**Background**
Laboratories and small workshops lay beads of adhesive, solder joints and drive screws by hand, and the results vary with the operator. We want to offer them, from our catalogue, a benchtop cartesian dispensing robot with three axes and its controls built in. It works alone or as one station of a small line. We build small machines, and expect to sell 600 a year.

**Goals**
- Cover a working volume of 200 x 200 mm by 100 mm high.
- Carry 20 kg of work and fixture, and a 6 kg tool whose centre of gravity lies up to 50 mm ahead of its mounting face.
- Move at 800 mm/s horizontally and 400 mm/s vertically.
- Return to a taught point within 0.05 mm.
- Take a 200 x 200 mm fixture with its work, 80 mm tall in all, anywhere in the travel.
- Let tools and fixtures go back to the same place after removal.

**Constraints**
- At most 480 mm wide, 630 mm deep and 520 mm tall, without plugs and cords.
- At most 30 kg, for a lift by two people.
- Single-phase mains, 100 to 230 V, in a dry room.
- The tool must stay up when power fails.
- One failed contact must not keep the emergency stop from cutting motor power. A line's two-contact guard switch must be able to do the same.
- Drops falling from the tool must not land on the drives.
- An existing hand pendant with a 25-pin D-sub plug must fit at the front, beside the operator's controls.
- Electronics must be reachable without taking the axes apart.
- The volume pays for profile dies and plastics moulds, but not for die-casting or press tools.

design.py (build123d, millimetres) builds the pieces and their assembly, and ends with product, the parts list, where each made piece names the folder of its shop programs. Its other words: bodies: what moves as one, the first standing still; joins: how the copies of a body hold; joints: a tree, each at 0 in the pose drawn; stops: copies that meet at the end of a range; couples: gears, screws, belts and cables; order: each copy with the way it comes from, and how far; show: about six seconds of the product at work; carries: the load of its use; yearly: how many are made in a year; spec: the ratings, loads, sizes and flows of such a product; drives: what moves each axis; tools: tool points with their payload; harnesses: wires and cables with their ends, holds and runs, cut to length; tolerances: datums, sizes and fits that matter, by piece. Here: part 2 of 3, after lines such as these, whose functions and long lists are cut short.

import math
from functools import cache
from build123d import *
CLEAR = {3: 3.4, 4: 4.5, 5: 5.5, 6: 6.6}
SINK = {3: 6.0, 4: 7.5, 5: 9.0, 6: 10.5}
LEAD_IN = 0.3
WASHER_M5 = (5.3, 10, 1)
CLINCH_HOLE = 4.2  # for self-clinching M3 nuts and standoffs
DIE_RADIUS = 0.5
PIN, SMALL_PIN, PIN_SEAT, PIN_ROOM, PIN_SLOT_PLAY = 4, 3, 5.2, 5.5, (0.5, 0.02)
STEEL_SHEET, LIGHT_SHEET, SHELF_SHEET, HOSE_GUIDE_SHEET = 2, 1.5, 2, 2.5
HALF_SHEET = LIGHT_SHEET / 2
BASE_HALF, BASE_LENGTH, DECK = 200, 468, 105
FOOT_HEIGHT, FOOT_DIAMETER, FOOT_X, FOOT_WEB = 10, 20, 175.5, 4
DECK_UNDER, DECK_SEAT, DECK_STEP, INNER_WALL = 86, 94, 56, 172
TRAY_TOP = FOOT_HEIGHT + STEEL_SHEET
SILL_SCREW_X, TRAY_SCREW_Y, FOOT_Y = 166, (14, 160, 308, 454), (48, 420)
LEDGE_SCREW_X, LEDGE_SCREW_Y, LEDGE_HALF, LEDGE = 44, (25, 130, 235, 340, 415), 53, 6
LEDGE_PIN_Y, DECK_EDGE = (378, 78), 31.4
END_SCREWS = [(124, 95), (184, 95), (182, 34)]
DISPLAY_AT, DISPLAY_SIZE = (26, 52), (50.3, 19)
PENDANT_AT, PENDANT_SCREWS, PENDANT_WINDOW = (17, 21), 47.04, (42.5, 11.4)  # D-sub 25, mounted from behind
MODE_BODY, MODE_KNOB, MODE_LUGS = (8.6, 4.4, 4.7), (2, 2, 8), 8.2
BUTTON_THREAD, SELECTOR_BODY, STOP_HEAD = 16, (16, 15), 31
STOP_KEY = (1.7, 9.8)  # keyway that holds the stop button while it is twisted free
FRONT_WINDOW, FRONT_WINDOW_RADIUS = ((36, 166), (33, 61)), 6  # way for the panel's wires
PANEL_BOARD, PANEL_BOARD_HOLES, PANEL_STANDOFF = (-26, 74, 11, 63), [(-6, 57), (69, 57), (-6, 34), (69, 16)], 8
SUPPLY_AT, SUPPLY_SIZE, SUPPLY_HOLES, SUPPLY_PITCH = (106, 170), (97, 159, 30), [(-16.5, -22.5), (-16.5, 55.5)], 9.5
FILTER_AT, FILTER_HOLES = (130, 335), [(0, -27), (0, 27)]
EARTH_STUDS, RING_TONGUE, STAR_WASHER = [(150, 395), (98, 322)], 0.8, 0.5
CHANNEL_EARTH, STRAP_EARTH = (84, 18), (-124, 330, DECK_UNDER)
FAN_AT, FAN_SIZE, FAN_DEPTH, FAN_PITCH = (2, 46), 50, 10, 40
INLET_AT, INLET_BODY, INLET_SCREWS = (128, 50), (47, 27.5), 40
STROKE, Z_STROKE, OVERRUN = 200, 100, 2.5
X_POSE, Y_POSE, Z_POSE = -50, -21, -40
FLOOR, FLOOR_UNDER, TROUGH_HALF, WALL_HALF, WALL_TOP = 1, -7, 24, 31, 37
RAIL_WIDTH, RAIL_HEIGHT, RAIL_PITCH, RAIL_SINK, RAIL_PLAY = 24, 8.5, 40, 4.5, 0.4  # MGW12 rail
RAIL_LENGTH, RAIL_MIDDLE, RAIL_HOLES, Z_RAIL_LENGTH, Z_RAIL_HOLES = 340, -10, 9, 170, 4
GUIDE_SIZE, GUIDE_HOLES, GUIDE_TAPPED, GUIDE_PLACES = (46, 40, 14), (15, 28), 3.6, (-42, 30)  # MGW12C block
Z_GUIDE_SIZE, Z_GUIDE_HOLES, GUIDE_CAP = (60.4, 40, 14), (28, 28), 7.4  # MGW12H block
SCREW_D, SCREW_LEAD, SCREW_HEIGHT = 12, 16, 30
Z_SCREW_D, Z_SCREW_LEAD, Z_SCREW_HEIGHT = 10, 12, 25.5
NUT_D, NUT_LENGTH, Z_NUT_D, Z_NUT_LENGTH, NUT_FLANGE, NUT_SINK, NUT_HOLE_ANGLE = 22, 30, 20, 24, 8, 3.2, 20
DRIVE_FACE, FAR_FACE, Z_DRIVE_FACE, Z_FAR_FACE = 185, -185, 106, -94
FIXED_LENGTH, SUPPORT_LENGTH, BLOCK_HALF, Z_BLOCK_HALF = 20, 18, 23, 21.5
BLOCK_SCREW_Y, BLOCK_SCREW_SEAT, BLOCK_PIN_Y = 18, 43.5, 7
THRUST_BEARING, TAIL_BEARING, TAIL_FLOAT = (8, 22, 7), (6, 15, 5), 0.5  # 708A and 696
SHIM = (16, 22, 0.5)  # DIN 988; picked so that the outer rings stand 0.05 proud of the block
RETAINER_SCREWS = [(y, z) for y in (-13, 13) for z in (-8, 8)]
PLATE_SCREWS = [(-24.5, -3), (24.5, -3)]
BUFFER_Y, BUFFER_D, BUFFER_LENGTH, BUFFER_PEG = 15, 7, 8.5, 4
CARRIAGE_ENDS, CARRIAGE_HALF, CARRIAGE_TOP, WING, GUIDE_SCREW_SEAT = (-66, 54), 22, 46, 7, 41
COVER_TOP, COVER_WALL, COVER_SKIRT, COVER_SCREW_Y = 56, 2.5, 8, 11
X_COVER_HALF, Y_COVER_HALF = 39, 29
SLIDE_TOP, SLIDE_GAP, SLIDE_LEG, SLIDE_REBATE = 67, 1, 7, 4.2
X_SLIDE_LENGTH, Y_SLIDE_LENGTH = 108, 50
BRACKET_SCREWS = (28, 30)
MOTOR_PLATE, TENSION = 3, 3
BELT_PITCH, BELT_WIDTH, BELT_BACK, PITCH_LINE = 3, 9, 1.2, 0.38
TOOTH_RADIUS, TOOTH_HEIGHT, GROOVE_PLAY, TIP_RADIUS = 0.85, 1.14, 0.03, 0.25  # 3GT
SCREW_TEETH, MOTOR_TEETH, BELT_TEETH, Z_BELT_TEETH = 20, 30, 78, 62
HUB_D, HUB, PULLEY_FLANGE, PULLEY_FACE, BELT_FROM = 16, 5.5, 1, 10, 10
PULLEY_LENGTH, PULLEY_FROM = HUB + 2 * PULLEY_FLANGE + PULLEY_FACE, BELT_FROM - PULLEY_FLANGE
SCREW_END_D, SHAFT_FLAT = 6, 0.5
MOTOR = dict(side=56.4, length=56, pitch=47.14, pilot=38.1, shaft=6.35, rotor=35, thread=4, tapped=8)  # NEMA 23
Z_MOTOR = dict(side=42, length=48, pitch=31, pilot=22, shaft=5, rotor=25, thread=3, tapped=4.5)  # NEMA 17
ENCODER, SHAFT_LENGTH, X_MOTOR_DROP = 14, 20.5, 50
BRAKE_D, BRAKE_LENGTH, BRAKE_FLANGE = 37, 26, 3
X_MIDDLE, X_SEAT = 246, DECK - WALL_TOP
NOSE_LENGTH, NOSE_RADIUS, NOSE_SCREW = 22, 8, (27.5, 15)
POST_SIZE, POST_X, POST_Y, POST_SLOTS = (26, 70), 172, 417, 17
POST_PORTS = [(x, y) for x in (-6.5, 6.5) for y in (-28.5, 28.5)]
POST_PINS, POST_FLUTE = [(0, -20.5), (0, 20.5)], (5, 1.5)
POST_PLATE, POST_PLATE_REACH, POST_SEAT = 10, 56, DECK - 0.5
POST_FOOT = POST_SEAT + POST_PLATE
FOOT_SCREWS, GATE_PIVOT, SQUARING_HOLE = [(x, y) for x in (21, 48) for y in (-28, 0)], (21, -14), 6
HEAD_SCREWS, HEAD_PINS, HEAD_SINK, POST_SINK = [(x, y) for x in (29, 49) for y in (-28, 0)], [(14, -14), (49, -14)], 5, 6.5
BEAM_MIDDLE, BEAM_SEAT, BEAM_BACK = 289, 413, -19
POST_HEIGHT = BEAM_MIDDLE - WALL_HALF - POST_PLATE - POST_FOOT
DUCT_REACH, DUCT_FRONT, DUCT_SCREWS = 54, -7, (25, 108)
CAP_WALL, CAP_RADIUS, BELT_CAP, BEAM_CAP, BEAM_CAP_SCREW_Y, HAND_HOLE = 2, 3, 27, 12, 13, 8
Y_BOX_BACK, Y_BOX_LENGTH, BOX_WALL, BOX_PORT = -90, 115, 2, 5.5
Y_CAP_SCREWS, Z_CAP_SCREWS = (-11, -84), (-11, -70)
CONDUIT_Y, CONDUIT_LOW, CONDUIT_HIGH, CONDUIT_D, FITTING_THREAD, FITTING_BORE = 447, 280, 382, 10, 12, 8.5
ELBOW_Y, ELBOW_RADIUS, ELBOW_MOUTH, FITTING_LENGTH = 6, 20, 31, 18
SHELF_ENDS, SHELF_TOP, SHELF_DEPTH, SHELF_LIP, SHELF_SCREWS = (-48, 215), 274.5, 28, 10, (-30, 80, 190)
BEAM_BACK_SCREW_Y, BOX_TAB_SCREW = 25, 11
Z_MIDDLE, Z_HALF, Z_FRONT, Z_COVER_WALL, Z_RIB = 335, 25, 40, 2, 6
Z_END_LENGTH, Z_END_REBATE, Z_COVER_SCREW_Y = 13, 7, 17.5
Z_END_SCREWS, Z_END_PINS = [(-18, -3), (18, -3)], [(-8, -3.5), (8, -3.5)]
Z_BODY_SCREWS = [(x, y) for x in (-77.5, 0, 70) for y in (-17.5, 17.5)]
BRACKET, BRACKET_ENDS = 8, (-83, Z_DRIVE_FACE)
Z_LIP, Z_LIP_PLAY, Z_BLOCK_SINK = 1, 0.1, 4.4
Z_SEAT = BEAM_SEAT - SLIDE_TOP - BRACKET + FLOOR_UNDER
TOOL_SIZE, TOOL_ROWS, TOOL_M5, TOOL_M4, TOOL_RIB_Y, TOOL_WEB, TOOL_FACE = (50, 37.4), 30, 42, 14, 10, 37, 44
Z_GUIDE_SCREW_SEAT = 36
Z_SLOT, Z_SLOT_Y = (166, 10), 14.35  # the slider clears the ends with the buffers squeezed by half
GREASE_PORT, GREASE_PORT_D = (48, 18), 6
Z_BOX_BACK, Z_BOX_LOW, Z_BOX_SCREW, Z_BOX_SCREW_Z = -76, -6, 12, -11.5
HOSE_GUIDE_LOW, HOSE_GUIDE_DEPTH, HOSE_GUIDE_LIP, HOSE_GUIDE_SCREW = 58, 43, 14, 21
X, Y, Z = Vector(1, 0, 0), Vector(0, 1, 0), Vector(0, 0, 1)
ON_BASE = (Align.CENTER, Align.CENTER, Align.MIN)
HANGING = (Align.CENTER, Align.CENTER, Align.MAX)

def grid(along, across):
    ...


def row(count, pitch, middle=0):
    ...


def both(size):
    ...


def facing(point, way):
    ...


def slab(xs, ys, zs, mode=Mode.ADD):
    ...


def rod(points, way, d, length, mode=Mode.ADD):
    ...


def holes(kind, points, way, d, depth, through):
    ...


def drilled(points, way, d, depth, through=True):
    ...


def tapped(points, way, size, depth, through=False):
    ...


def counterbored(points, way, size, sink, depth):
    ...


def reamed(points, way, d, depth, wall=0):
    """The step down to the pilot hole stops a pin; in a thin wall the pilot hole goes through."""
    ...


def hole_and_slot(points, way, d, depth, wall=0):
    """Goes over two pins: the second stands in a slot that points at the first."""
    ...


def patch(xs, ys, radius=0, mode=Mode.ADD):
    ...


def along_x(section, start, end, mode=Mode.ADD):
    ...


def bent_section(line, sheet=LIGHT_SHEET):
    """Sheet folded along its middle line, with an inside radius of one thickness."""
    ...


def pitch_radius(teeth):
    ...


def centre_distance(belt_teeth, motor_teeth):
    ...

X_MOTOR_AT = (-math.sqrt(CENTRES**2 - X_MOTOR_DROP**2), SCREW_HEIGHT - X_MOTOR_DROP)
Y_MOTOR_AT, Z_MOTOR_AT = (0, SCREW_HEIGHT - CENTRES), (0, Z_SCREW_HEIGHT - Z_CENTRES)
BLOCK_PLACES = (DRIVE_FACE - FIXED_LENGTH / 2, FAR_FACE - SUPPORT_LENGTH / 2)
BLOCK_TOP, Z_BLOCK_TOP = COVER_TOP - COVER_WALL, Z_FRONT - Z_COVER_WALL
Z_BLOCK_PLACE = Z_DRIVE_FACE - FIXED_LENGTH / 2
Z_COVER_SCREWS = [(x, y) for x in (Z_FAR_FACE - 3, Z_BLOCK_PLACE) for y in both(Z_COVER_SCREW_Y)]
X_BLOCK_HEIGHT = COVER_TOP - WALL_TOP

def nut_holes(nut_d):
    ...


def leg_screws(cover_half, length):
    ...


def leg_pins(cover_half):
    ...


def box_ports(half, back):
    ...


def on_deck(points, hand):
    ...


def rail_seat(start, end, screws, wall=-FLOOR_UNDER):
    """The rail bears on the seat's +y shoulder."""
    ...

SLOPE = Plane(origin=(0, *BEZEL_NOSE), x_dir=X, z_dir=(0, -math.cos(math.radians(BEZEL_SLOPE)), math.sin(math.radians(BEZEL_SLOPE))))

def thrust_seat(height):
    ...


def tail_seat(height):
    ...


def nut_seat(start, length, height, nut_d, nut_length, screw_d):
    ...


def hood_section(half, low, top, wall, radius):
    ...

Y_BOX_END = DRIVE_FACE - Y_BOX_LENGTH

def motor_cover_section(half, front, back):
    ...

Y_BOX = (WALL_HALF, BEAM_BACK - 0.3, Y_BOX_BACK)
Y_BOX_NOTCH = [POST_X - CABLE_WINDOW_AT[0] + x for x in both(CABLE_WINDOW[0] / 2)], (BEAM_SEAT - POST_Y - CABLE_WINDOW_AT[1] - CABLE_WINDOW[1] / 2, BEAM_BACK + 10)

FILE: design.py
def make_y_motor_cover():
    with BuildPart() as cover:
        along_x(motor_cover_section(*Y_BOX), Y_BOX_END, DRIVE_FACE)
        with BuildSketch(Plane.XZ.offset(-WALL_HALF)):
            patch(*Y_BOX_NOTCH, 5)  # way down to the duct
        extrude(amount=BOX_WALL, mode=Mode.SUBTRACT)
        for x, way in ((Y_BOX_END, X), (DRIVE_FACE, -X)):
            tapped([(x, y, z) for y, z in box_ports(WALL_HALF, Y_BOX_BACK)], way, 3, 6)
    return cover.part


BOX_END_LINE = [(HALF_SHEET, BEAM_BACK - Y_BOX_BACK), (HALF_SHEET, HALF_SHEET), (BOX_TAB_SCREW + 6, HALF_SHEET)]
DUCT_LINE = [(-8, POST_SIZE[1] / 2 + HALF_SHEET), (DUCT_REACH - HALF_SHEET, POST_SIZE[1] / 2 + HALF_SHEET),
             (DUCT_REACH - HALF_SHEET, DUCT_FRONT - HALF_SHEET), (POST_SIZE[0] / 2 + 0.5, DUCT_FRONT - HALF_SHEET)]
SHELF_MIDDLE, GUIDE_MIDDLE = SHELF_SHEET / 2, HOSE_GUIDE_SHEET / 2
SHELF_LINE = [(SHELF_MIDDLE, -15.5), (SHELF_MIDDLE, -SHELF_MIDDLE), (SHELF_DEPTH - SHELF_MIDDLE, -SHELF_MIDDLE), (SHELF_DEPTH - SHELF_MIDDLE, SHELF_LIP)]
HOSE_GUIDE_LINE = [(GUIDE_MIDDLE, HOSE_GUIDE_SCREW + 5), (GUIDE_MIDDLE, GUIDE_MIDDLE),
                   (HOSE_GUIDE_DEPTH - GUIDE_MIDDLE, GUIDE_MIDDLE), (HOSE_GUIDE_DEPTH - GUIDE_MIDDLE, HOSE_GUIDE_LIP)]
BEAM_REAR = BEAM_SEAT - BEAM_BACK


def make_y_box_end():
    with BuildPart() as end:
        extrude(bent_section(BOX_END_LINE), WALL_HALF, both=True)
        drilled([(LIGHT_SHEET, BEAM_BACK - z, y) for y, z in box_ports(WALL_HALF, Y_BOX_BACK)], -X, 3.8, LIGHT_SHEET)
        drilled([(LIGHT_SHEET, CONDUIT_Y - BEAM_REAR, CONDUIT_LOW - BEAM_MIDDLE)], -X, FITTING_THREAD + 0.3, LIGHT_SHEET)
        drilled([(BOX_TAB_SCREW, LIGHT_SHEET, z) for z in both(BEAM_BACK_SCREW_Y)], -Y, 3.8, LIGHT_SHEET)
    return end.part


def make_cable_duct():
    with BuildPart() as duct:
        extrude(Plane.XY.offset(0.5) * bent_section(DUCT_LINE), POST_HEIGHT - 1, dir=Z)
        drilled([(0, POST_SIZE[1] / 2, z) for z in DUCT_SCREWS], Y, CLEAR[3], LIGHT_SHEET)
    return duct.part


def make_conduit_shelf():
    with BuildPart() as shelf:
        along_x(bent_section(SHELF_LINE, SHELF_SHEET), *SHELF_ENDS)
        drilled([(x, 0, BEAM_MIDDLE - BEAM_BACK_SCREW_Y - SHELF_TOP) for x in SHELF_SCREWS], Y, CLEAR[3], SHELF_SHEET)
    return shelf.part


def make_hose_guide():
    with BuildPart() as guide:
        along_x(bent_section(HOSE_GUIDE_LINE, HOSE_GUIDE_SHEET), *both(Z_HALF))
        drilled([(x, 0, HOSE_GUIDE_SCREW) for x in both(Z_HALF - BOX_PORT)], Y, CLEAR[3], HOSE_GUIDE_SHEET)
    return guide.part


# ---------------------------------------------------------------- Vertical unit
BRACKET_BACK, BRACKET_HALF, BRACKET_AT = FLOOR_UNDER - BRACKET, Z_HALF - BOX_WALL, BEAM_MIDDLE - Z_MIDDLE


def make_z_bracket():
    with BuildPart() as bracket:
        slab(BRACKET_ENDS, both(BRACKET_HALF), (BRACKET_BACK, FLOOR_UNDER))
        counterbored([(BRACKET_AT + x, y, FLOOR_UNDER) for y, x in grid(*BRACKET_SCREWS)], -Z, 5, 5.2, BRACKET)
        tapped([(x, y, FLOOR_UNDER) for x, y in Z_BODY_SCREWS], -Z, 4, BRACKET, True)
        hole_and_slot([(BRACKET_AT, y, BRACKET_BACK) for y in both(BRACKET_SCREWS[0] / 2)], Z, PIN, PIN_ROOM, BRACKET)
        drilled([(Z_DRIVE_FACE, 0, Z_CAP_SCREWS[0])], -X, 4, 3, False)  # room for the tip of the cap's screw
        for hand in both(1):
            tapped([(Z_BOX_SCREW, hand * BRACKET_HALF, Z_BOX_SCREW_Z)], Y * -hand, 3, 7)
    return bracket.part


def z_body_section():
    with BuildSketch() as section:
        patch(both(Z_HALF), (FLOOR_UNDER - Z_LIP, Z_RIB))
        patch(both(Z_BLOCK_HALF + 0.5), (FLOOR, Z_RIB), mode=Mode.SUBTRACT)
        fillet(section.vertices(), DIE_RADIUS)
    return section.sketch


def make_z_body():
    """Two lips on its back take the bracket between them and hold the axis plumb."""
    with BuildPart() as body:
        along_x(z_body_section(), Z_FAR_FACE, Z_DRIVE_FACE - 0.4)
        rail_seat(Z_FAR_FACE, Z_DRIVE_FACE, row(Z_RAIL_HOLES, RAIL_PITCH), Z_LIP - FLOOR_UNDER)
        counterbored([(x, y, FLOOR) for x, y in Z_BODY_SCREWS], -Z, 4, 4.5, FLOOR - FLOOR_UNDER)
        slab((Z_FAR_FACE, Z_DRIVE_FACE), both(BRACKET_HALF + Z_LIP_PLAY / 2), (FLOOR_UNDER - Z_LIP, FLOOR_UNDER), Mode.SUBTRACT)
        counterbored([(Z_BLOCK_PLACE, y, FLOOR_UNDER) for y in both(Z_COVER_SCREW_Y)], Z, 4, Z_BLOCK_SINK, FLOOR - FLOOR_UNDER)
        reamed([(Z_BLOCK_PLACE, y, 0) for y in both(BLOCK_PIN_Y)], -Z, PIN, PIN_SEAT - FLOOR, -FLOOR_UNDER)
        tapped([(Z_FAR_FACE, y, z) for y, z in Z_END_SCREWS], X, 3, 7.5)
        reamed([(Z_FAR_FACE, y, z) for y, z in Z_END_PINS], X, SMALL_PIN, PIN_SEAT - 1)
    return body.part


def make_z_fixed_block():
    with BuildPart() as block:
        slab((-FIXED_LENGTH, 0), both(Z_BLOCK_HALF), (FLOOR, Z_BLOCK_TOP))
        thrust_seat(Z_SCREW_HEIGHT)
        tapped([(-FIXED_LENGTH / 2, y, FLOOR) for y in both(Z_COVER_SCREW_Y)], Z, 4, 9.5)
        tapped([(-FIXED_LENGTH / 2, y, Z_BLOCK_TOP) for y in both(Z_COVER_SCREW_Y)], -Z, 3, 7)
        hole_and_slot([(-FIXED_LENGTH / 2, y, FLOOR) for y in both(BLOCK_PIN_Y)], Z, PIN, PIN_ROOM)
    return block.part


def make_z_end_block():
    with BuildPart() as block:
        with BuildSketch(Plane.YZ.offset(-Z_END_LENGTH)):
            patch(both(Z_HALF), (FLOOR_UNDER, Z_FRONT), 2.5)
        extrude(amount=Z_END_LENGTH - Z_END_REBATE)
        slab((-Z_END_REBATE, 0), both(Z_BLOCK_HALF + 1), (FLOOR_UNDER, Z_BLOCK_TOP))
        holes("sink", [(0, 0, Z_SCREW_HEIGHT)], -X, 12.5, 10, False)
        tail_seat(Z_SCREW_HEIGHT)
        counterbored([(-Z_END_LENGTH, y, z) for y, z in Z_END_SCREWS], X, 3, 3.2, Z_END_LENGTH)
        hole_and_slot([(0, y, z) for y, z in Z_END_PINS], -X, SMALL_PIN, PIN_ROOM - 1)
        tapped([(x - Z_FAR_FACE, y, Z_BLOCK_TOP) for x, y in Z_COVER_SCREWS[:2]], -Z, 3, 7)
    return block.part


def z_cover_section():
    return hood_section(Z_HALF, Z_RIB + 0.4, Z_FRONT, Z_COVER_WALL, 2.5)


def make_z_cover():
    with BuildPart() as cover:
        along_x(z_cover_section(), Z_FAR_FACE - Z_END_REBATE + 0.4, Z_DRIVE_FACE - 0.4)
        with BuildSketch(Plane.XY.offset(Z_FRONT)):
            with GridLocations(1, 2 * Z_SLOT_Y, 1, 2):
                RectangleRounded(*Z_SLOT, 2.5)
        extrude(amount=-Z_COVER_WALL, mode=Mode.SUBTRACT)
        drilled([(x, y, Z_FRONT) for x, y in Z_COVER_SCREWS], -Z, CLEAR[3], Z_COVER_WALL)
        drilled([(GREASE_PORT[0], -Z_HALF, GREASE_PORT[1])], Y, GREASE_PORT_D, Z_COVER_WALL)
    return cover.part


def make_tool_slider():
    with BuildPart() as slider:
        slab(both(TOOL_SIZE[0] / 2), both(TOOL_SIZE[1] / 2), (GUIDE_SIZE[2], TOOL_FACE))
        slab(both(TOOL_SIZE[0] / 2), both(TOOL_RIB_Y), (TOOL_WEB, TOOL_FACE), Mode.SUBTRACT)
        nut_seat(-TOOL_SIZE[0] / 2, TOOL_SIZE[0], Z_SCREW_HEIGHT, Z_NUT_D, Z_NUT_LENGTH, Z_SCREW_D)
        counterbored([(x, y, TOOL_FACE) for x, y in grid(*Z_GUIDE_HOLES)], -Z, 3, TOOL_FACE - Z_GUIDE_SCREW_SEAT, TOOL_FACE - GUIDE_SIZE[2])
        tapped([(x, y, TOOL_FACE) for x, y in grid(TOOL_M5, TOOL_ROWS)], -Z, 5, 9.5)
        tapped([(x, y, TOOL_FACE) for x, y in grid(TOOL_M4, TOOL_ROWS)], -Z, 4, 8)
        reamed([(0, y, TOOL_FACE) for y in both(TOOL_ROWS / 2)], -Z, PIN, 5)
    return slider.part


Z_BOX = (Z_HALF, FLOOR_UNDER - Z_LIP - 0.4, Z_BOX_BACK)


def make_z_motor_cover():
    ports = box_ports(Z_HALF, Z_BOX_BACK)
    with BuildPart() as cover:
        along_x(motor_cover_section(*Z_BOX), Z_BOX_LOW, Z_DRIVE_FACE)
        for x, way in ((Z_BOX_LOW, X), (Z_DRIVE_FACE, -X)):
            tapped([(x, y, z) for y, z in ports], way, 3, 6)
        tapped([(HOSE_GUIDE_LOW + HOSE_GUIDE_SCREW, y, Z_BOX_BACK) for y, z in ports], Z, 3, 5.5)
        drilled([(CONDUIT_HIGH - Z_MIDDLE, ELBOW_Y, Z_BOX_BACK)], Z, FITTING_THREAD + 0.2, BOX_WALL)
        for hand in both(1):
            drilled([(Z_BOX_SCREW, hand * Z_HALF, Z_BOX_SCREW_Z)], Y * -hand, CLEAR[3], BOX_WALL)
    return cover.part


def make_z_box_floor():
    with BuildPart() as floor:
        with BuildSketch():
            patch(both(Z_HALF), (Z_BOX_BACK, BRACKET_BACK - 0.5), CAP_RADIUS)
            with Locations(*box_ports(Z_HALF, Z_BOX_BACK)):
                Circle(CLEAR[3] / 2, mode=Mode.SUBTRACT)
        extrude(amount=LIGHT_SHEET)
    return floor.part


# ---------------------------------------------------------------- Bought parts
def hexagon(across, start, end, mode=Mode.ADD):
    with BuildSketch(Plane.XY.offset(start)) as flats:
        RegularPolygon(across / 2, 6, major_radius=False)
    extrude(flats.sketch, end - start, mode=mode)


@cache
def cap_screw(size, length):
    with BuildPart() as screw:
        Cylinder({3: 5.5, 4: 7, 5: 8.5, 6: 10}[size] / 2, size, align=ON_BASE)
        Cylinder(size / 2, length, align=HANGING)
        chamfer([screw.edges().sort_by(Axis.Z)[k] for k in (0, -1)], size / 10)
        hexagon({3: 2.5, 4: 3, 5: 4, 6: 5}[size], 0.45 * size, size, Mode.SUBTRACT)
    return screw.part


@cache
def button_screw(size, length):
    rim, top = 0.95 * size, 0.55 * size
    with BuildPart() as screw:
        with BuildSketch(Plane.XZ):
            with BuildLine():
                Polyline((0.42 * size, top), (0, top), (0, -length), (0.38 * size, -length), (size / 2, 0.12 * size - length), (size / 2, 0), (rim, 0), (rim, 0.08 * size))
                RadiusArc((rim, 0.08 * size), (0.42 * size, top), -1.2 * size)
            make_face()
        revolve(axis=Axis.Z)
        hexagon({3: 2, 4: 2.5}[size], 0.2 * size, top, Mode.SUBTRACT)
    return screw.part


def set_screw():
    with BuildPart() as screw:
        Cylinder(1.5, 5, align=HANGING)
        chamfer(screw.edges().sort_by(Axis.Z)[0], 0.35)
        hexagon(1.5, -1.5, 0, Mode.SUBTRACT)
    return screw.part


def nut(size, across, height):
    with BuildPart() as body:
        hexagon(across, 0, height)
        Cylinder(size / 2, height, align=ON_BASE, mode=Mode.SUBTRACT)
    return body.part


def ring(bore, outside, height, align=ON_BASE):
    with BuildPart() as body:
        Cylinder(outside / 2, height, align=align)
        Cylinder(bore / 2, height, align=align, mode=Mode.SUBTRACT)
    return body.part


def dowel(d, length):
    with BuildPart() as pin:
        Cylinder(d / 2, length, align=ON_BASE)
        chamfer(pin.edges().filter_by(GeomType.CIRCLE), d / 10)
    return pin.part


def clinch_nut():
    with BuildPart() as body:
        Cylinder(3.15, 1.5, align=ON_BASE)
        Cylinder(CLINCH_HOLE / 2, 0.9, align=HANGING)
        Cylinder(1.5, 4, mode=Mode.SUBTRACT)
    return body.part


def stud(d, length):  # studs and standoffs clinch themselves into the sheet; their flush heads are left off
    with BuildPart() as pin:
        Cylinder(d / 2, length, align=ON_BASE)
        chamfer(pin.edges().sort_by(Axis.Z)[-1], d / 10)
    return pin.part


def e_clip():
    with BuildPart() as clip:
        with BuildSketch():
            Circle(5.5)
            Circle(2.5, mode=Mode.SUBTRACT)
            patch((0, 6), both(2.05), mode=Mode.SUBTRACT)
        extrude(amount=0.7)
    return clip.part


def rail(length, count):
    with BuildPart() as bar:
        slab(both(length / 2), both(RAIL_WIDTH / 2), (0, RAIL_HEIGHT))
        rod([(-length / 2, y, 6) for y in both(RAIL_WIDTH / 2)], X, 2.4, length, Mode.SUBTRACT)
        with Locations(*[(x, 0, RAIL_HEIGHT) for x in row(count, RAIL_PITCH)]):
            CounterBoreHole(CLEAR[4] / 2, 4, RAIL_SINK)
    return bar.part


def guide_block(size, screws):
    length, width, height = size
    with BuildPart() as block:
        slab(both(length / 2), both(width / 2 - 0.3), (3.4, height - 0.4))
        slab(both(length / 2 - GUIDE_CAP), both(width / 2), (3.4, height))
        slab(both(length / 2), both(RAIL_WIDTH / 2 + 0.04), (0, RAIL_HEIGHT + 0.04), Mode.SUBTRACT)
        rod([(-length / 2, y, 6) for y in both(RAIL_WIDTH / 2)], X, 2.34, length)
        rod([(x, y, height) for x, y in grid(*screws)], -Z, 3, GUIDE_TAPPED, Mode.SUBTRACT)
    return block.part


def ball_screw(d, span):
    """From the drive face back to the support block's face, span away."""
    shoulder, tail, end = -2 * THRUST_BEARING[2], -span - TAIL_FLOAT, PULLEY_FROM + PULLEY_LENGTH
    groove = tail - TAIL_BEARING[2]
    steps = [(groove - 3, groove - 0.75, 6), (groove - 0.75, groove, 5), (groove, tail, TAIL_BEARING[0]), (tail, tail + 2, 8), (tail + 2, shoulder, d),
             (shoulder, PULLEY_FROM, THRUST_BEARING[0]), (PULLEY_FROM, end, SCREW_END_D)]
    with BuildPart() as screw:
        for start, stop, diameter in steps:
            rod([(start, 0, 0)], X, diameter, stop - start)
        slab((BELT_FROM + 2, end), both(3), (SCREW_END_D / 2 - SHAFT_FLAT, 4), Mode.SUBTRACT)
        slab((end - 1.2, end), both(4), both(0.5), Mode.SUBTRACT)  # screwdriver slot for moving the axis by hand
    return screw.part


def ball_nut(screw_d, nut_d, length):
    with BuildPart() as body:
        rod([(0, 0, 0)], -X, nut_d + 16, NUT_FLANGE)
        slab((-NUT_FLANGE, 0), both(nut_d), both(nut_d / 2 + 1), Mode.INTERSECT)
        rod([(0, 0, 0)], X, nut_d - 0.04, length)
        rod([(-NUT_FLANGE, 0, 0)], X, screw_d + 0.1, NUT_FLANGE + length, Mode.SUBTRACT)
        rod([(-NUT_FLANGE, y, z) for y, z in nut_holes(nut_d)], X, CLEAR[3], NUT_FLANGE, Mode.SUBTRACT)
        rod([(-NUT_FLANGE, y, z) for y, z in nut_holes(nut_d)], X, SINK[3], NUT_SINK, Mode.SUBTRACT)
    return body.part


def lock_nut():
    with BuildPart() as body:
        Cylinder(6, 4, align=ON_BASE)
        hexagon(13, 4, 8)
        Cylinder(4, 8, align=ON_BASE, mode=Mode.SUBTRACT)
    return body.part


def buffer():
    with BuildPart() as body:
        Cylinder(BUFFER_D / 2, BUFFER_LENGTH, align=ON_BASE)
        fillet(body.edges().sort_by(Axis.Z)[-1], 1)
        Cylinder(BUFFER_PEG / 2 + 0.15, BUFFER_PEG, align=HANGING)
    return body.part


def motor_case(motor, socket, rear_shaft=False):
    """Stepper with its encoder behind; windings and encoder share one JST PHD 14 socket."""
    side, length = motor["side"], motor["length"]
    with BuildPart() as case:
        for start, end, corner in ((-9, 0, 2), (-length + 9, -9, 6), (-length, -length + 9, 2)):
            with BuildSketch(Plane.YZ.offset(start)) as stack:
                Rectangle(side, side)
                chamfer(stack.vertices(), corner)
            extrude(amount=end - start)
        with BuildSketch(Plane.YZ.offset(-length)):
            RectangleRounded(side - 1, side - 1, 4) if rear_shaft else Circle(18)
        extrude(amount=-ENCODER)
        rod([(0, 0, 0)], X, motor["pilot"], 1.6)
        with Locations(socket):
            slab((0, 8), both(9), both(4.6))
            slab((0, 5), both(8.1), both(2.7), Mode.SUBTRACT)
        rod([(2, 0, 0)], -X, motor["shaft"] + 0.06, length + (ENCODER + 2 if rear_shaft else 0), Mode.SUBTRACT)
        rod([(-8, 0, 0)], -X, motor["rotor"] + 0.2, length - 16, Mode.SUBTRACT)
        rod([(0, y, z) for y, z in grid(motor["pitch"], motor["pitch"])], -X, motor["thread"], motor["tapped"], Mode.SUBTRACT)
        if rear_shaft:
            rod([(-length - ENCODER, y, z) for y, z in grid(motor["pitch"], motor["pitch"])], X, motor["thread"], motor["tapped"], Mode.SUBTRACT)
    return case.part


def motor_rotor(motor, rear_shaft=False):
    tail = -motor["length"] - ENCODER - 14 if rear_shaft else -motor["length"] + 2.1
    flat = (motor["shaft"] / 2 - SHAFT_FLAT, 4)
    with BuildPart() as rotor:
        rod([(tail, 0, 0)], X, motor["shaft"], SHAFT_LENGTH - tail)
        rod([(-9, 0, 0)], -X, motor["rotor"], motor["length"] - 18)
        slab((3, SHAFT_LENGTH), both(3), flat, Mode.SUBTRACT)
        if rear_shaft:
            slab((tail, tail + 12), both(3), flat, Mode.SUBTRACT)
    return rotor.part


def brake_body():
    with BuildPart() as body:
        with BuildSketch(Plane.YZ):
            RectangleRounded(Z_MOTOR["side"] - 1, Z_MOTOR["side"] - 1, 4)
            with GridLocations(Z_MOTOR["pitch"], Z_MOTOR["pitch"], 2, 2):
                Circle(CLEAR[3] / 2, mode=Mode.SUBTRACT)
        extrude(amount=-BRAKE_FLANGE)
        rod([(0, 0, 0)], -X, BRAKE_D, BRAKE_LENGTH)
        rod([(0, 0, 0)], -X, 13, 16, Mode.SUBTRACT)
        rod([(-3.9, 0, 0)], -X, 29, 2.2, Mode.SUBTRACT)
    return body.part


def brake_disc():
    with BuildPart() as disc:
        rod([(-2, 0, 0)], -X, 12, 10)
        rod([(-4, 0, 0)], -X, 28, 2)
        with BuildSketch(Plane.YZ):
            Circle(Z_MOTOR["shaft"] / 2)
            patch(both(3), (Z_MOTOR["shaft"] / 2 - SHAFT_FLAT, 4), mode=Mode.SUBTRACT)
        extrude(amount=-12, mode=Mode.SUBTRACT)
    return disc.part


def pulley(teeth, bore):
    """Hobbed 3GT pulley with two flanges, and a hub for two set screws."""
    tip = pitch_radius(teeth) - PITCH_LINE
    with BuildPart() as wheel:
        Cylinder(HUB_D / 2, HUB, align=ON_BASE)
        rod([(0, 0, HUB), (0, 0, PULLEY_LENGTH - PULLEY_FLANGE)], Z, 2 * round(tip) + 4, PULLEY_FLANGE)
        with BuildSketch(Plane.XY.offset(HUB + PULLEY_FLANGE)) as rim:
            Circle(tip)
            with PolarLocations(tip - TOOTH_HEIGHT + TOOTH_RADIUS, teeth):
                Circle(TOOTH_RADIUS + GROOVE_PLAY, mode=Mode.SUBTRACT)
            fillet(rim.vertices(), TIP_RADIUS)
        extrude(amount=PULLEY_FACE)
        rod([(0, 0, 0)], Z, bore, PULLEY_LENGTH, Mode.SUBTRACT)
        chamfer([e for e in wheel.edges().filter_by(GeomType.CIRCLE) if math.isclose(e.radius, bore / 2)], LEAD_IN)
        for way in (X, Y):
            rod([Z * HUB / 2], way, 3, HUB_D, Mode.SUBTRACT)
    return wheel.part


def belt(teeth, motor_teeth):
    """The screw's pulley lies at the origin and the motor's along x."""
    centres, small, large = centre_distance(teeth, motor_teeth), pitch_radius(SCREW_TEETH) - PITCH_LINE, pitch_radius(motor_teeth) - PITCH_LINE
    lean = math.asin((large - small) / centres)
    side = lambda x, radius, hand: (x - radius * math.sin(lean), hand * radius * math.cos(lean))
    with BuildPart() as loop:
        with BuildSketch():
            for more, mode in ((BELT_BACK, Mode.ADD), (0, Mode.SUBTRACT)):
                with BuildLine():
                    ThreePointArc(side(0, small + more, 1), (-small - more, 0), side(0, small + more, -1))
                    ThreePointArc(side(centres, large + more, -1), (centres + large + more, 0), side(centres, large + more, 1))
                    for hand in both(1):
                        Line(side(0, small + more, hand), side(centres, large + more, hand))
                make_face(mode=mode)
            for hand in both(1):  # teeth are drawn on the free spans only
                with Locations(Location(side(0, small - TOOTH_HEIGHT + TOOTH_RADIUS, hand), hand * math.degrees(lean))):
                    with Locations(*[(x, 0) for x in row(int(centres / BELT_PITCH) - 4, BELT_PITCH, centres / 2)]):
                        Circle(TOOTH_RADIUS)
        extrude(amount=BELT_WIDTH)
    return loop.part


def conduit_fitting():
    with BuildPart() as body:
        Cylinder(FITTING_THREAD / 2, 6, align=HANGING)
        hexagon(16, 0, 4)
        Cylinder(7.5, FITTING_LENGTH, align=ON_BASE)
        rod([(0, 0, -6)], Z, FITTING_BORE, FITTING_LENGTH + 6, Mode.SUBTRACT)
        rod([(0, 0, FITTING_LENGTH)], -Z, CONDUIT_D, 10, Mode.SUBTRACT)
    return body.part


ELBOW_REACH = CONDUIT_Y - Z_SEAT + Z_BOX_BACK


def conduit_elbow():
    with BuildPart() as body:
        with BuildLine(Plane.XZ) as way:
            FilletPolyline((0, 0), (0, ELBOW_REACH), (ELBOW_MOUTH, ELBOW_REACH), radius=ELBOW_RADIUS)
        with BuildSketch():
            Circle(7)
            Circle(FITTING_BORE / 2, mode=Mode.SUBTRACT)
        sweep(path=way.wire())
        Cylinder(FITTING_THREAD / 2, 6, align=HANGING)
        hexagon(16, 0, 4)
        rod([(0, 0, -6)], Z, FITTING_BORE, 10, Mode.SUBTRACT)
        rod([(ELBOW_MOUTH, 0, ELBOW_REACH)], -X, CONDUIT_D, 10, Mode.SUBTRACT)
    return body.part


def foot():
    with BuildPart() as body:
        Cone(FOOT_DIAMETER / 2 - 1.5, FOOT_DIAMETER / 2, TRAY_TOP, align=ON_BASE)
        Cylinder(4.5, TRAY_TOP - FOOT_WEB, align=ON_BASE, mode=Mode.SUBTRACT)
        Cylinder(CLEAR[4] / 2, TRAY_TOP, align=ON_BASE, mode=Mode.SUBTRACT)
    return body.part


def grease_plug():
    with BuildPart() as plug:
        Cylinder(GREASE_PORT_D / 2 + 1.5, 0.8, align=ON_BASE)
        Cylinder(GREASE_PORT_D / 2, Z_COVER_WALL, align=HANGING)
        with Locations((0, 0, -Z_COVER_WALL)):
            Cone(GREASE_PORT_D / 2 - 0.3, GREASE_PORT_D / 2 + 0.5, 1.5, align=HANGING)
    return plug.part


def edge_strip():
    with BuildPart() as strip:
        for start, length, over in ((-0.8, 0.8, 0.7), (0, STEEL_SHEET, 0), (STEEL_SHEET, 0.8, 2)):
            with BuildSketch(Plane.XY.offset(start)):
                for more, mode in ((over, Mode.ADD), (-1.5, Mode.SUBTRACT)):
                    patch(*[(low - more, high + more) for low, high in FRONT_WINDOW], FRONT_WINDOW_RADIUS + more, mode)
            extrude(amount=length)
    return strip.part


def display():
    with BuildPart() as body:
        Box(*DISPLAY_SIZE, PANEL_STANDOFF, align=ON_BASE)
        with BuildSketch(Plane.XY.offset(PANEL_STANDOFF)):
            with GridLocations(12.7, 1, 4, 1):
                with GridLocations(1, 6.4, 1, 3):
                    Rectangle(5, 1.2)
                with GridLocations(6.8, 6.4, 2, 2):
                    Rectangle(1.2, 5)
        extrude(amount=-0.2, mode=Mode.SUBTRACT)
    return body.part


def pendant_socket():
    seat = PANEL_STANDOFF - LIGHT_SHEET - 0.2
    with BuildPart() as body:
        Box(53, 12.5, seat, align=ON_BASE)
        with BuildSketch(Plane.XY.offset(seat)) as shell:
            Trapezoid(38.4, 7.9, 80, rotation=180)
            fillet(shell.vertices(), 2)
            with Locations(*[(x, y) for count, y in ((13, 1.42), (12, -1.42)) for x in row(count, 2.77)]):
                Circle(0.55, mode=Mode.SUBTRACT)
            with GridLocations(PENDANT_SCREWS, 1, 2, 1):
                Circle(2.2)
                Circle(1.3, mode=Mode.SUBTRACT)
        extrude(amount=6)
    return body.part


def mode_switch():
    with BuildPart() as body:
        Box(*MODE_BODY, align=ON_BASE)
        slab(both(MODE_KNOB[0]), both(MODE_KNOB[1] / 2), (MODE_BODY[2] - 1, MODE_BODY[2]), Mode.SUBTRACT)
    return body.part


def mode_knob():
    with BuildPart() as knob:
        slab((0, MODE_KNOB[0]), both(MODE_KNOB[1] / 2), (MODE_BODY[2] - 1, MODE_BODY[2] + MODE_KNOB[2]))
    return knob.part


def guard_socket():
    """Four-way header of 3.81 pitch; its mouth lies at y = 0."""
    with BuildPart() as body:
        slab(both(8.3), (-9.2, 0), (0, 7.3))
        slab(both(7.6), (-6, 0), (1, 6.3), Mode.SUBTRACT)
        slab(both(7.6), (-6, -1.5), (6.3, 6.7), Mode.SUBTRACT)
    return body.part


def guard_plug():
    """It comes with two wire links, in whose place a guard switch or a line's stop is wired."""
    with BuildPart() as body:
        slab(both(7.6), (-6, 0), (1, 6.3))
        rod([(-5, -2, 6.1)], X, 1, 10)  # latching nose
        slab(both(8), (0, 10), (0, 11))
        rod([(x, 6.5, 11) for x in row(4, 3.81)], -Z, 2.8, 2, Mode.SUBTRACT)
        with Locations(*[(x, 10, 4) for x in both(3.81)]):
            Torus(3.81 / 2, 0.8, rotation=(0, 0, -90))
    return body.part


BUTTON_DEPTH, START_TABS, STOP_TABS = 26, [(x, 0) for x in both(3.5)], [(x, y) for y in both(3.5) for x in both(3.5)]


def button_barrel(tabs):
    Cylinder(BUTTON_THREAD / 2, 12, align=HANGING)
    Cylinder(7.5, BUTTON_DEPTH - 6, align=HANGING)
    for x, y in tabs:
        slab((x - 0.25, x + 0.25), (y - 1.4, y + 1.4), (-BUTTON_DEPTH, 0))


def start_body():
    with BuildPart() as body:
        button_barrel(START_TABS)
        Box(18, 18, 5, align=ON_BASE)
        slab(both(6.6), both(6.6), (2, 5), Mode.SUBTRACT)
    return body.part

def start_key():
    with BuildPart() as key:
        slab(both(6.5), both(6.5), (2, 7))
        fillet(key.edges().group_by(Axis.Z)[-1], 1)
    return key.part


def stop_body():
    with BuildPart() as body:
        button_barrel(STOP_TABS)
        Cylinder(10.5, 8, align=ON_BASE)
        slab(both(STOP_KEY[0] / 2 - 0.2), (0, STOP_KEY[1] - 0.4), (0.2 - LIGHT_SHEET, 0))
    return body.part


def stop_head():
    with BuildPart() as head:
        with BuildSketch(Plane.XZ) as half:
            with BuildLine():
                Polyline((0, 21), (0, 8), (9, 8), (STOP_HEAD / 2, 11), (STOP_HEAD / 2, 18))
                TangentArc((0, 21), (STOP_HEAD / 2, 18), tangent=(1, 0))
            make_face()
            fillet(half.vertices().group_by(Axis.X)[-1], 2)
        revolve(axis=Axis.Z)
    return head.part


SELECTOR_DEPTH = 24


def selector():
    wide, high = SELECTOR_BODY
    with BuildPart() as body:
        Box(wide, high, SELECTOR_DEPTH, align=HANGING)
        Box(wide + 2, high + 3, 3, align=ON_BASE)
        with Locations((0, 0, 3)):
            with GridLocations(7.6, 12, 2, 2):
                Box(5, 3, 1.5, align=ON_BASE)
            with GridLocations(7.6, 1, 2, 1):
                Box(4, 5, 1, mode=Mode.SUBTRACT)
        slab(both(3), both(high / 2 + 0.6), (-LIGHT_SHEET - 1, -LIGHT_SHEET))  # spring clips
        slab(both(6.1), both(2.7), (-SELECTOR_DEPTH, -SELECTOR_DEPTH + 5), Mode.SUBTRACT)
    return body.part


SUPPLY_TERMINAL_Y, SUPPLY_TERMINAL_Z = SUPPLY_SIZE[1] / 2 - 6, 16


def power_supply():
    wide, long, high = SUPPLY_SIZE
    with BuildPart() as body:
        Box(wide, long, high, align=ON_BASE)
        slab(both(wide / 2 - 1), (long / 2 - 16, long / 2), (7, high), Mode.SUBTRACT)
        with Locations((0, -8, high)), GridLocations(10, 42, 8, 3):
            Box(4, 34, 2, mode=Mode.SUBTRACT)
        rod([(*p, 0) for p in SUPPLY_HOLES], Z, 3, 5, Mode.SUBTRACT)
    return body.part


def terminal_strip():
    depth = [SUPPLY_TERMINAL_Y + y for y in both(5.5)]
    with BuildPart() as strip:
        slab(both(3.5 * SUPPLY_PITCH + 0.5), depth, (7, SUPPLY_TERMINAL_Z))
        for x in row(8, SUPPLY_PITCH):
            slab((x - 0.5, x + 0.5), depth, (7, SUPPLY_TERMINAL_Z + 5))
        for d, start, length in ((3.5, 0, 1), (6.5, 1, 2)):
            rod([(x, SUPPLY_TERMINAL_Y, SUPPLY_TERMINAL_Z + start) for x in row(7, SUPPLY_PITCH)], Z, d, length)
    return strip.part


FILTER_TAB_Y, FILTER_TAB_Z, TAB_PITCH, TAB_GRIP = 30, 20, 10, 5.5


def mains_filter():  # the tabs leave the earthed can through insulating bushes; all is drawn as one
    with BuildPart() as body:
        with BuildSketch():
            RectangleRounded(35, 44, 3)
        extrude(amount=29)
        with BuildSketch():
            SlotOverall(64, 14, rotation=90)
            with Locations(*FILTER_HOLES):
                Circle(1.9, mode=Mode.SUBTRACT)
        extrude(amount=0.8)
        for x in both(TAB_PITCH):
            slab((x - 0.4, x + 0.4), both(FILTER_TAB_Y), (FILTER_TAB_Z - 3.15, FILTER_TAB_Z + 3.15))
    return body.part


INLET_DEPTH = 28


def mains_inlet():  # pins, tabs, fuse and switch are drawn as one with the housing
    with BuildPart() as body:
        Box(*INLET_BODY, INLET_DEPTH - 8, align=HANGING)
        with BuildSketch():
            RectangleRounded(INLET_BODY[0] + 8, INLET_SCREWS + 9, 5)
            with GridLocations(1, INLET_SCREWS, 1, 2):
                Circle(CLEAR[3] / 2, mode=Mode.SUBTRACT)
        extrude(amount=3)
        with BuildSketch(Plane.XY.offset(3)) as mouth:  # IEC 60320 C14
            patch((5, 21.5), both(12.2))
            chamfer(mouth.vertices().group_by(Axis.X)[-1], 4.5)
        extrude(amount=-17, mode=Mode.SUBTRACT)
        for x, y in ((11, -7), (11, 7), (15, 0)):
            slab((x - 2, x + 2), (y - 1, y + 1), (-14, 0))
        slab((-6, 3), both(12), (3, 4))  # fuse drawer
        slab((-21, -10), both(8), (3, 7))  # rocker
        for x in row(3, TAB_PITCH):
            slab((x - 0.4, x + 0.4), both(3.15), (-INLET_DEPTH, -INLET_DEPTH + 8))
    return body.part


def fan():
    with BuildPart() as body:
        with BuildSketch():
            RectangleRounded(FAN_SIZE, FAN_SIZE, 4)
            Circle(FAN_SIZE / 2 - 1.5, mode=Mode.SUBTRACT)
            Circle(11)
            with GridLocations(FAN_PITCH, FAN_PITCH, 2, 2):
                Circle(CLEAR[3] / 2, mode=Mode.SUBTRACT)
        extrude(amount=FAN_DEPTH)
        with PolarLocations(17, 4, 45):
            Box(15, 2.5, 1.5, align=ON_BASE)
        with Locations((0, 0, 6)), PolarLocations(16, 7):
            Box(12.5, 10, 0.8, rotation=(35, 0, 0))
    return body.part


TIE_MOUNT = 5


def tie_mount():
    with BuildPart() as body:
        Box(19, 19, 1.5, align=ON_BASE)
        Box(9, 9, TIE_MOUNT, align=ON_BASE)
        slab(both(5), both(2.2), (1.5, 3.5), Mode.SUBTRACT)
    return body.part


# ---------------------------------------------------------------- Places, in the order of assembly
places, bodies, joins, order = {}, {"frame": []}, [], []
joints, couples, stops, ties = [], [], [], {}
HERE, ACROSS, FLIP = Location(), Plane.YZ.location, Rot(180, 0, 0)
X_FRAME = Plane((0, X_MIDDLE, X_SEAT), x_dir=Y, z_dir=Z).location
Y_FRAME = Plane((0, BEAM_SEAT, BEAM_MIDDLE), x_dir=-X, z_dir=-Y).location
Z_FRAME = Plane((-Y_POSE, Z_SEAT, Z_MIDDLE), x_dir=Z, z_dir=-Y).location
PANEL_FRAME, REAR_FRAME = SLOPE.location, Plane.XZ.offset(-BASE_LENGTH - STEEL_SHEET).location


def point(frame, *at):
    return [round(v, 3) for v in (frame * Pos(*at)).position]


def heading(frame, way):
    return [round(v, 4) for v in (frame * Pos(way)).position - frame.position]


def place(name, body, where):
    places.setdefault(name, []).append(where)
    bodies.setdefault(body, []).append(f"{name}-{len(places[name])}")
    return bodies[body][-1]


class Bench:
    """Adds steps to an order; places and ways are given in one frame, and the pieces belong to one body."""

    def __init__(self, steps, body="frame", frame=HERE):
        self.steps, self.body, self.frame = steps, body, frame

    def on(self, body=None, shift=HERE):
        return Bench(self.steps, body or self.body, self.frame * shift)

    def step(self, copies, way, travel):
        self.steps.append({"put": copies, "from": heading(self.frame, way), "travel": travel} if self.steps else {"put": copies})
        return copies

    def put(self, name, wheres, way=Z, travel=60):
        return self.step([place(name, self.body, self.frame * w) for w in (wheres if isinstance(wheres, list) else [wheres])], way, travel)

    def unit(self, parts, way=Z, travel=60):
        return self.step([place(name, body or self.body, self.frame * where) for name, body, where in parts], way, travel)

    def screws(self, name, points, way):
        return self.put(name, [facing(p, way) for p in points], way, 55 if "x50" in name else 40 if "x30" in name or "x25" in name else 28)

    def star_washers(self, points, way, ring=0):
        """Gives the seats of the screws or nuts that follow, with room for a ring terminal."""
        self.screws("Serrated washer M4", points, way)
        return [Vector(p) + way * (STAR_WASHER + ring) for p in points]

    def press(self, name, wheres, into, way=Z, how="press"):
        copies = self.put(name, wheres, way, 30)
        joins.extend([copy, into, how] for copy in copies)
        return copies

    def pins(self, points, into, way=Z):
        # m6 pins are only tapped into H7 holes; the stepped holes of both pieces keep them in
        return self.press("Dowel 4x10", [facing(Vector(p) - way * 5, way) for p in points], into, way)

    def tie_mounts(self, onto, way, bundle_radius, **spots):
        mounts = self.press("Tie mount", [Plane(at, x_dir=along, z_dir=way).location * Rot(0, 0, 90) for at, along in spots.values()], onto, way, "glue")
        for copy, (name, (at, along)) in zip(mounts, spots.items()):
            ties[name] = {"tie": copy, "at": list(Vector(at) + way * (TIE_MOUNT + bundle_radius)), "along": list(along)}

    def aside(self, name):
        self.steps.append({"group": name, "steps": []})
        return Bench(self.steps[-1]["steps"], self.body, self.frame)


def screw_unit(bench, axis, on, pose, stroke):
    """Ball screw, nut, carriage and both bearing blocks, built aside and lowered onto the guide."""
    small = axis == "Z"
    own, slide, turning = "Z " if small else "", f"{axis} carriage", f"{axis} screw"
    named = lambda name: own + name if small else name.capitalize()
    drive, far, height = (Z_DRIVE_FACE, Z_FAR_FACE, Z_SCREW_HEIGHT) if small else (DRIVE_FACE, FAR_FACE, SCREW_HEIGHT)
    nut_face = pose + (-TOOL_SIZE[0] / 2 if small else CARRIAGE_ENDS[0])
    shaft = lambda x: Pos(x, 0, height) * ACROSS
    unit = bench.aside(f"{axis} screw unit")
    screw, nut_copy = unit.unit([(named("ball screw"), turning, Pos(drive, 0, height)), (named("ball nut"), slide, Pos(nut_face, 0, height))])
    [carrier] = unit.on(slide).put("Tool slider" if small else slide, Pos(pose, 0, 0), X, drive - nut_face + 30)
    # The flange screws stay finger-tight until the carriage has been run along its guide to the drive end
    unit.on(slide).screws("Cap screw M3x10 with thread lock", [(nut_face - NUT_FLANGE + NUT_SINK, y, height + z) for y, z in nut_holes(Z_NUT_D if small else NUT_D)], -X)
    [fixed] = unit.put(named("fixed block"), Pos(drive, 0, 0), X)
    near_buffers = unit.press("Buffer", [facing((drive - FIXED_LENGTH, y, height), -X) for y in both(BUFFER_Y)], fixed, -X)
    unit.put("Bearing shim", shaft(drive - 2 * THRUST_BEARING[2] - SHIM[2]), X)
    for k in (2, 1):  # back to back; the lock nut preloads them
        seat = shaft(drive - k * THRUST_BEARING[2])
        unit.unit([("Thrust bearing outer ring", None, seat), ("Thrust bearing inner ring", turning, seat)], X)
    unit.on(turning).put("Bearing lock nut", shaft(drive), X)
    tail = far - TAIL_FLOAT - TAIL_BEARING[2]
    unit.unit([("Tail bearing outer ring", None, shaft(tail)), ("Tail bearing inner ring", turning, shaft(tail))], -X)
    [clip] = unit.on(turning).put("E-clip", shaft(tail - 0.7), -Y, 20)
    joins.append([clip, screw, "snap"])
    if small:  # its end block goes on last, over the bearing and two pins
        bench.step([f"@{axis} screw unit"], Z, 70)
        bench.press("Dowel 3x8", [facing((far + 4, y, z), -X) for y, z in Z_END_PINS], "Z body-1", -X)
    host = bench if small else unit
    end = host.aside(f"{axis} tail")
    [support] = end.put("Z end block" if small else "Support block", Pos(far, 0, 0))
    far_buffers = end.press("Buffer", [facing((far, y, height), X) for y in both(BUFFER_Y)], support, X)
    host.step([f"@{axis} tail"], -X, 60)
    if not small:
        bench.step([f"@{axis} screw unit"], Z, 70)
    joints.append({"name": axis, "type": "slide", "on": on, "moves": slide, "at": point(bench.frame, pose, 0, RAIL_HEIGHT / 2),
                   "axis": heading(bench.frame, X), "range": [-stroke / 2 - pose, stroke / 2 - pose]})
    joints.append({"name": turning, "type": "hinge", "on": on, "moves": turning, "at": point(bench.frame, drive - THRUST_BEARING[2], 0, height), "axis": heading(bench.frame, X)})
    couples.append({"follows": turning, "drive": axis, "ratio": -360 / (Z_SCREW_LEAD if small else SCREW_LEAD), "between": [screw, nut_copy], "unit": True})
    # An axis runs slowly against a buffer, backs off, and takes its zero at the encoder's next index pulse
    stops.append({"joint": axis, "at": stroke / 2 + OVERRUN - pose, "between": [carrier, near_buffers[0]]})
    stops.append({"joint": axis, "at": -stroke / 2 - OVERRUN - pose, "between": [nut_copy, far_buffers[0]]})
    return carrier


def belt_drive(bench, axis, on, motor_at):
    """Motor plate, motor, pulleys and belt; the bench's origin lies in the drive face."""
    small = axis == "Z"
    named = lambda name: "Z " + name if small else name.capitalize()
    height, motor = (Z_SCREW_HEIGHT, Z_MOTOR) if small else (SCREW_HEIGHT, MOTOR)
    rotor, screw = f"{axis} motor", f"{axis} screw"
    bench.put(f"{axis} motor plate", ACROSS, X)
    bench.screws("Cap screw M3x8 with thread lock", [(MOTOR_PLATE, y, height + z) for y, z in RETAINER_SCREWS], X)
    parts = [(named("motor"), None, Pos(0, *motor_at)), (named("motor rotor"), rotor, Pos(0, *motor_at) * FLIP)]
    if small:
        braked, rear = bench.aside("Z motor with brake"), Pos(-motor["length"] - ENCODER, *motor_at)
        _, shaft = braked.unit(parts)
        _, disc = braked.unit([("Brake", None, rear), ("Brake disc", rotor, rear * FLIP)], -X)
        joins.append([disc, shaft, "press"])  # the hub sits on the shaft's flat, held by its own set screw
        braked.on(shift=rear).screws("Cap screw M3x6 with thread lock", [(-BRAKE_FLANGE, y, z) for y, z in grid(motor["pitch"], motor["pitch"])], -X)
        bench.steps.append({"put": ["@Z motor with brake"], "path": [heading(bench.frame, X * -22), heading(bench.frame, Z * -90)]})
    else:
        bench.screws("Cap screw M4x10 with thread lock", [(MOTOR_PLATE, y, z) for y, z in PLATE_SCREWS], X)
        bench.unit(parts, -X, 30)
    bench.screws("Cap screw M3x6 with thread lock" if small else "Cap screw M4x10 with thread lock",
                 [(MOTOR_PLATE, motor_at[0] + y, motor_at[1] + z) for y, z in grid(motor["pitch"], motor["pitch"])], X)

    # With the carriage on its buffer, the pulleys are set so that the index pulse lies 2 mm off
    wheels = ((named("motor pulley"), rotor, motor["shaft"], Pos(PULLEY_FROM - HUB, *motor_at) * FLIP * ACROSS),
              ("Screw pulley", screw, SCREW_END_D, Pos(PULLEY_FROM + PULLEY_LENGTH, 0, height) * ACROSS * Rot(0, 180, 0)))
    pair, lie = bench.aside(f"{axis} belt with pulleys"), math.degrees(math.atan2(motor_at[1] - height, motor_at[0]))
    large, little = pair.unit([(name, body, hub) for name, body, _, hub in wheels])
    loop = place(named("timing belt"), bench.body, bench.frame * Pos(BELT_FROM + (PULLEY_FACE - BELT_WIDTH) / 2, 0, height) * ACROSS * Rot(0, 0, lie))
    pair.steps.append({"put": [loop], "in_place": "wound"})
    bench.step([f"@{axis} belt with pulleys"], X, 40)
    for _, body, bore, hub in wheels:
        for way, flat in ((X, 0), (Y, SHAFT_FLAT)):
            bench.on(body, hub).put("Set screw M3x5 with thread lock", facing(way * (bore / 2 - flat + 5) + Z * HUB / 2, way), way, 8)
    joints.append({"name": rotor, "type": "hinge", "on": on, "moves": rotor, "at": point(bench.frame, -10, *motor_at), "axis": heading(bench.frame, X)})
    couples.append({"follows": rotor, "drive": screw, "between": [large, little], "belt": loop})


def long_axis(axis, frame, bed, pose, motor_at, cover_half, slide_name, length):
    bench = Bench(order, "frame", frame)
    moving = bench.on(f"{axis} carriage", Pos(pose, 0, 0))
    bench.put("Rail", Pos(RAIL_MIDDLE, 0, 0))
    bench.screws("Cap screw M4x10 with thread lock", [(x, 0, RAIL_HEIGHT - RAIL_SINK) for x in row(RAIL_HOLES, RAIL_PITCH, RAIL_MIDDLE)], Z)
    for x in GUIDE_PLACES:
        moving.put("Guide block", Pos(x, 0, 0), X, DRIVE_FACE - pose - x + 30)
    bench.pins([(x, y, FLOOR) for x in BLOCK_PLACES for y in both(BLOCK_PIN_Y)], bed)
    carrier = screw_unit(bench, axis, "frame", pose, STROKE)
    moving.screws("Cap screw M3x30", [(at + x, y, GUIDE_SCREW_SEAT) for at in GUIDE_PLACES for x, y in grid(*GUIDE_HOLES)], Z)
    bench.screws("Cap screw M4x50", [(x, y, BLOCK_SCREW_SEAT) for x in BLOCK_PLACES for y in both(BLOCK_SCREW_Y)], Z)
    belt_drive(bench.on(shift=Pos(DRIVE_FACE, 0, 0)), axis, "frame", motor_at)
    bench.put(f"{axis} cover", HERE)
    bench.screws("Button screw M4x10", [(x, y, COVER_TOP) for x in BLOCK_PLACES for y in both(COVER_SCREW_Y)], Z)
    moving.pins([(x, y, CARRIAGE_TOP) for x, y in leg_pins(cover_half)], carrier)
    moving.put(slide_name, HERE)
    moving.screws("Cap screw M4x22", [(x, y, SLIDE_TOP - SLIDE_REBATE) for x, y in leg_screws(cover_half, length)], Z)


def build_base():
    base = Bench(order)
    base.put("X channel", X_FRAME)
    base.pins([(x, y, DECK_SEAT) for x in both(LEDGE_SCREW_X) for y in LEDGE_PIN_Y], "X channel-1")
    base.put("Left frame", HERE, Z, 110)
    base.put("Right frame", HERE, Z, 110)
    base.screws("Cap screw M4x12", [(x, y, DECK_SEAT - LEDGE) for x in both(LEDGE_SCREW_X) for y in LEDGE_SCREW_Y], -Z)
    feet = [(x, y) for x in both(FOOT_X) for y in FOOT_Y]
    base.put("Foot", [Pos(*p, 0) for p in feet], -Z)
    base.screws("Cap screw M4x12", [(*p, TRAY_TOP - FOOT_WEB) for p in feet], -Z)
    front = base.on(shift=Plane.XZ.location)
    front.put("Front plate", HERE)
    front.screws("Button screw M4x10", [(hand * x, z, STEEL_SHEET) for hand in both(1) for x, z in END_SCREWS], Z)
    front.press("Edge grommet", HERE, "Front plate-1", how="snap")
    long_axis("X", X_FRAME, "X channel-1", X_POSE, X_MOTOR_AT, X_COVER_HALF, "Work slide", X_SLIDE_LENGTH)
    base.put("Nose block", Pos(0, 0, DECK))
    base.screws("Cap screw M3x20", [(x, NOSE_SCREW[1], DECK + X_BLOCK_HEIGHT - 4) for x in both(NOSE_SCREW[0])], Z)


def build_gate():
    """The gate is built upside down on its beam, stood on the deck, squared, and screwed from below."""
    base, under_beam, sides = Bench(order), BEAM_MIDDLE - WALL_HALF, ((-1, "Left"), (1, "Right"))
    gate = base.aside("gate")
    gate.put("Beam", Y_FRAME)
    for hand, side in sides:
        at_post = gate.on(shift=Pos(hand * POST_X, POST_Y, POST_FOOT))
        leg = at_post.aside(f"{side} post")
        [post] = leg.put("Post", HERE)
        leg.pins([(x, y, 0) for x, y in POST_PINS], post, -Z)
        leg.pins([(x, y, POST_HEIGHT) for x, y in POST_PINS], post)
        [head] = leg.put(f"{side} head plate", Pos(0, 0, POST_HEIGHT))
        leg.screws("Cap screw M6x16", [(x, y, POST_HEIGHT + POST_PLATE - POST_SINK) for x, y in POST_PORTS], Z)
        Bench(leg.steps).pins([(x, y, under_beam) for x, y in on_deck(HEAD_PINS, hand)], head)
        gate.step([f"@{side} post"], -Z, 40)
        gate.screws("Cap screw M5x12 with thread lock", [(x, y, under_beam - POST_PLATE + HEAD_SINK) for x, y in on_deck(HEAD_SCREWS, hand)], -Z)
        at_post.put(f"{side} foot plate", HERE, -Z)
        at_post.screws("Cap screw M6x16", [(x, y, POST_SINK - POST_PLATE) for x, y in POST_PORTS], -Z)
    base.pins([(x, y, POST_SEAT) for x, y in on_deck([GATE_PIVOT], -1)], "Left frame-1")
    base.step(["@gate"], Z, 40)
    foot_screws = [p for hand in both(1) for p in on_deck(FOOT_SCREWS, hand)]
    base.screws("Washer M5", [(*p, DECK_UNDER) for p in foot_screws], -Z)
    base.screws("Cap screw M5x30", [(*p, DECK_UNDER - WASHER_M5[2]) for p in foot_screws], -Z)
    long_axis("Y", Y_FRAME, "Beam-1", Y_POSE, Y_MOTOR_AT, Y_COVER_HALF, "Y slide", Y_SLIDE_LENGTH)


def build_vertical_unit():
    """The axis is built and run in aside. It slides down over the bracket until its motor plate rests there; six screws under its cover hold it."""
    carriage = Bench(order, "Y carriage", Z_FRAME)
    carriage.pins([(BRACKET_AT, y, BRACKET_BACK) for y in both(BRACKET_SCREWS[0] / 2)], "Y slide-1")
    carriage.put("Z bracket", HERE)
    carriage.screws("Cap screw M5x12 with thread lock", [(BRACKET_AT + x, y, FLOOR_UNDER - 5.2) for y, x in grid(*BRACKET_SCREWS)], Z)
    unit = carriage.aside("Z axis")
    moving = unit.on("Z carriage", Pos(Z_POSE, 0, 0))
    unit.put("Z body", HERE)
    unit.put("Z rail", HERE)
    unit.screws("Cap screw M4x10 with thread lock", [(x, 0, RAIL_HEIGHT - RAIL_SINK) for x in row(Z_RAIL_HOLES, RAIL_PITCH)], Z)
    moving.put("Z guide block", HERE, X, Z_DRIVE_FACE - Z_POSE + 40)
    unit.pins([(Z_BLOCK_PLACE, y, FLOOR) for y in both(BLOCK_PIN_Y)], "Z body-1")
    screw_unit(unit, "Z", "Y carriage", Z_POSE, Z_STROKE)
    moving.screws("Cap screw M3x25", [(x, y, Z_GUIDE_SCREW_SEAT) for x, y in grid(*Z_GUIDE_HOLES)], Z)
    unit.screws("Cap screw M4x10 with thread lock", [(Z_BLOCK_PLACE, y, FLOOR_UNDER + Z_BLOCK_SINK) for y in both(Z_COVER_SCREW_Y)], -Z)
    unit.screws("Cap screw M3x16 with thread lock", [(Z_FAR_FACE - Z_END_LENGTH + 3.2, y, z) for y, z in Z_END_SCREWS], -X)
    belt_drive(unit.on(shift=Pos(Z_DRIVE_FACE, 0, 0)), "Z", "Y carriage", Z_MOTOR_AT)
    carriage.step(["@Z axis"], X, 230)
    carriage.screws("Cap screw M4x10 with thread lock", [(x, y, FLOOR - 4.5) for x, y in Z_BODY_SCREWS], Z)
    carriage.put("Z cover", HERE)
    carriage.screws("Button screw M3x8", [(x, y, Z_FRONT) for x, y in Z_COVER_SCREWS], Z)
    carriage.press("Grease plug", facing((GREASE_PORT[0], -Z_HALF, GREASE_PORT[1]), -Y), "Z cover-1", -Y, "snap")


ELBOW_FRAME = Z_FRAME * Plane((CONDUIT_HIGH - Z_MIDDLE, ELBOW_Y, Z_BOX_BACK), x_dir=-Y, z_dir=-Z).location
FITTING_FRAME = Plane((LIGHT_SHEET - Y_BOX_END, CONDUIT_Y, CONDUIT_LOW), x_dir=Z, z_dir=X).location
STRAP_ENDS = (STRAP_EARTH, point(X_FRAME, *CHANNEL_EARTH, FLOOR_UNDER))
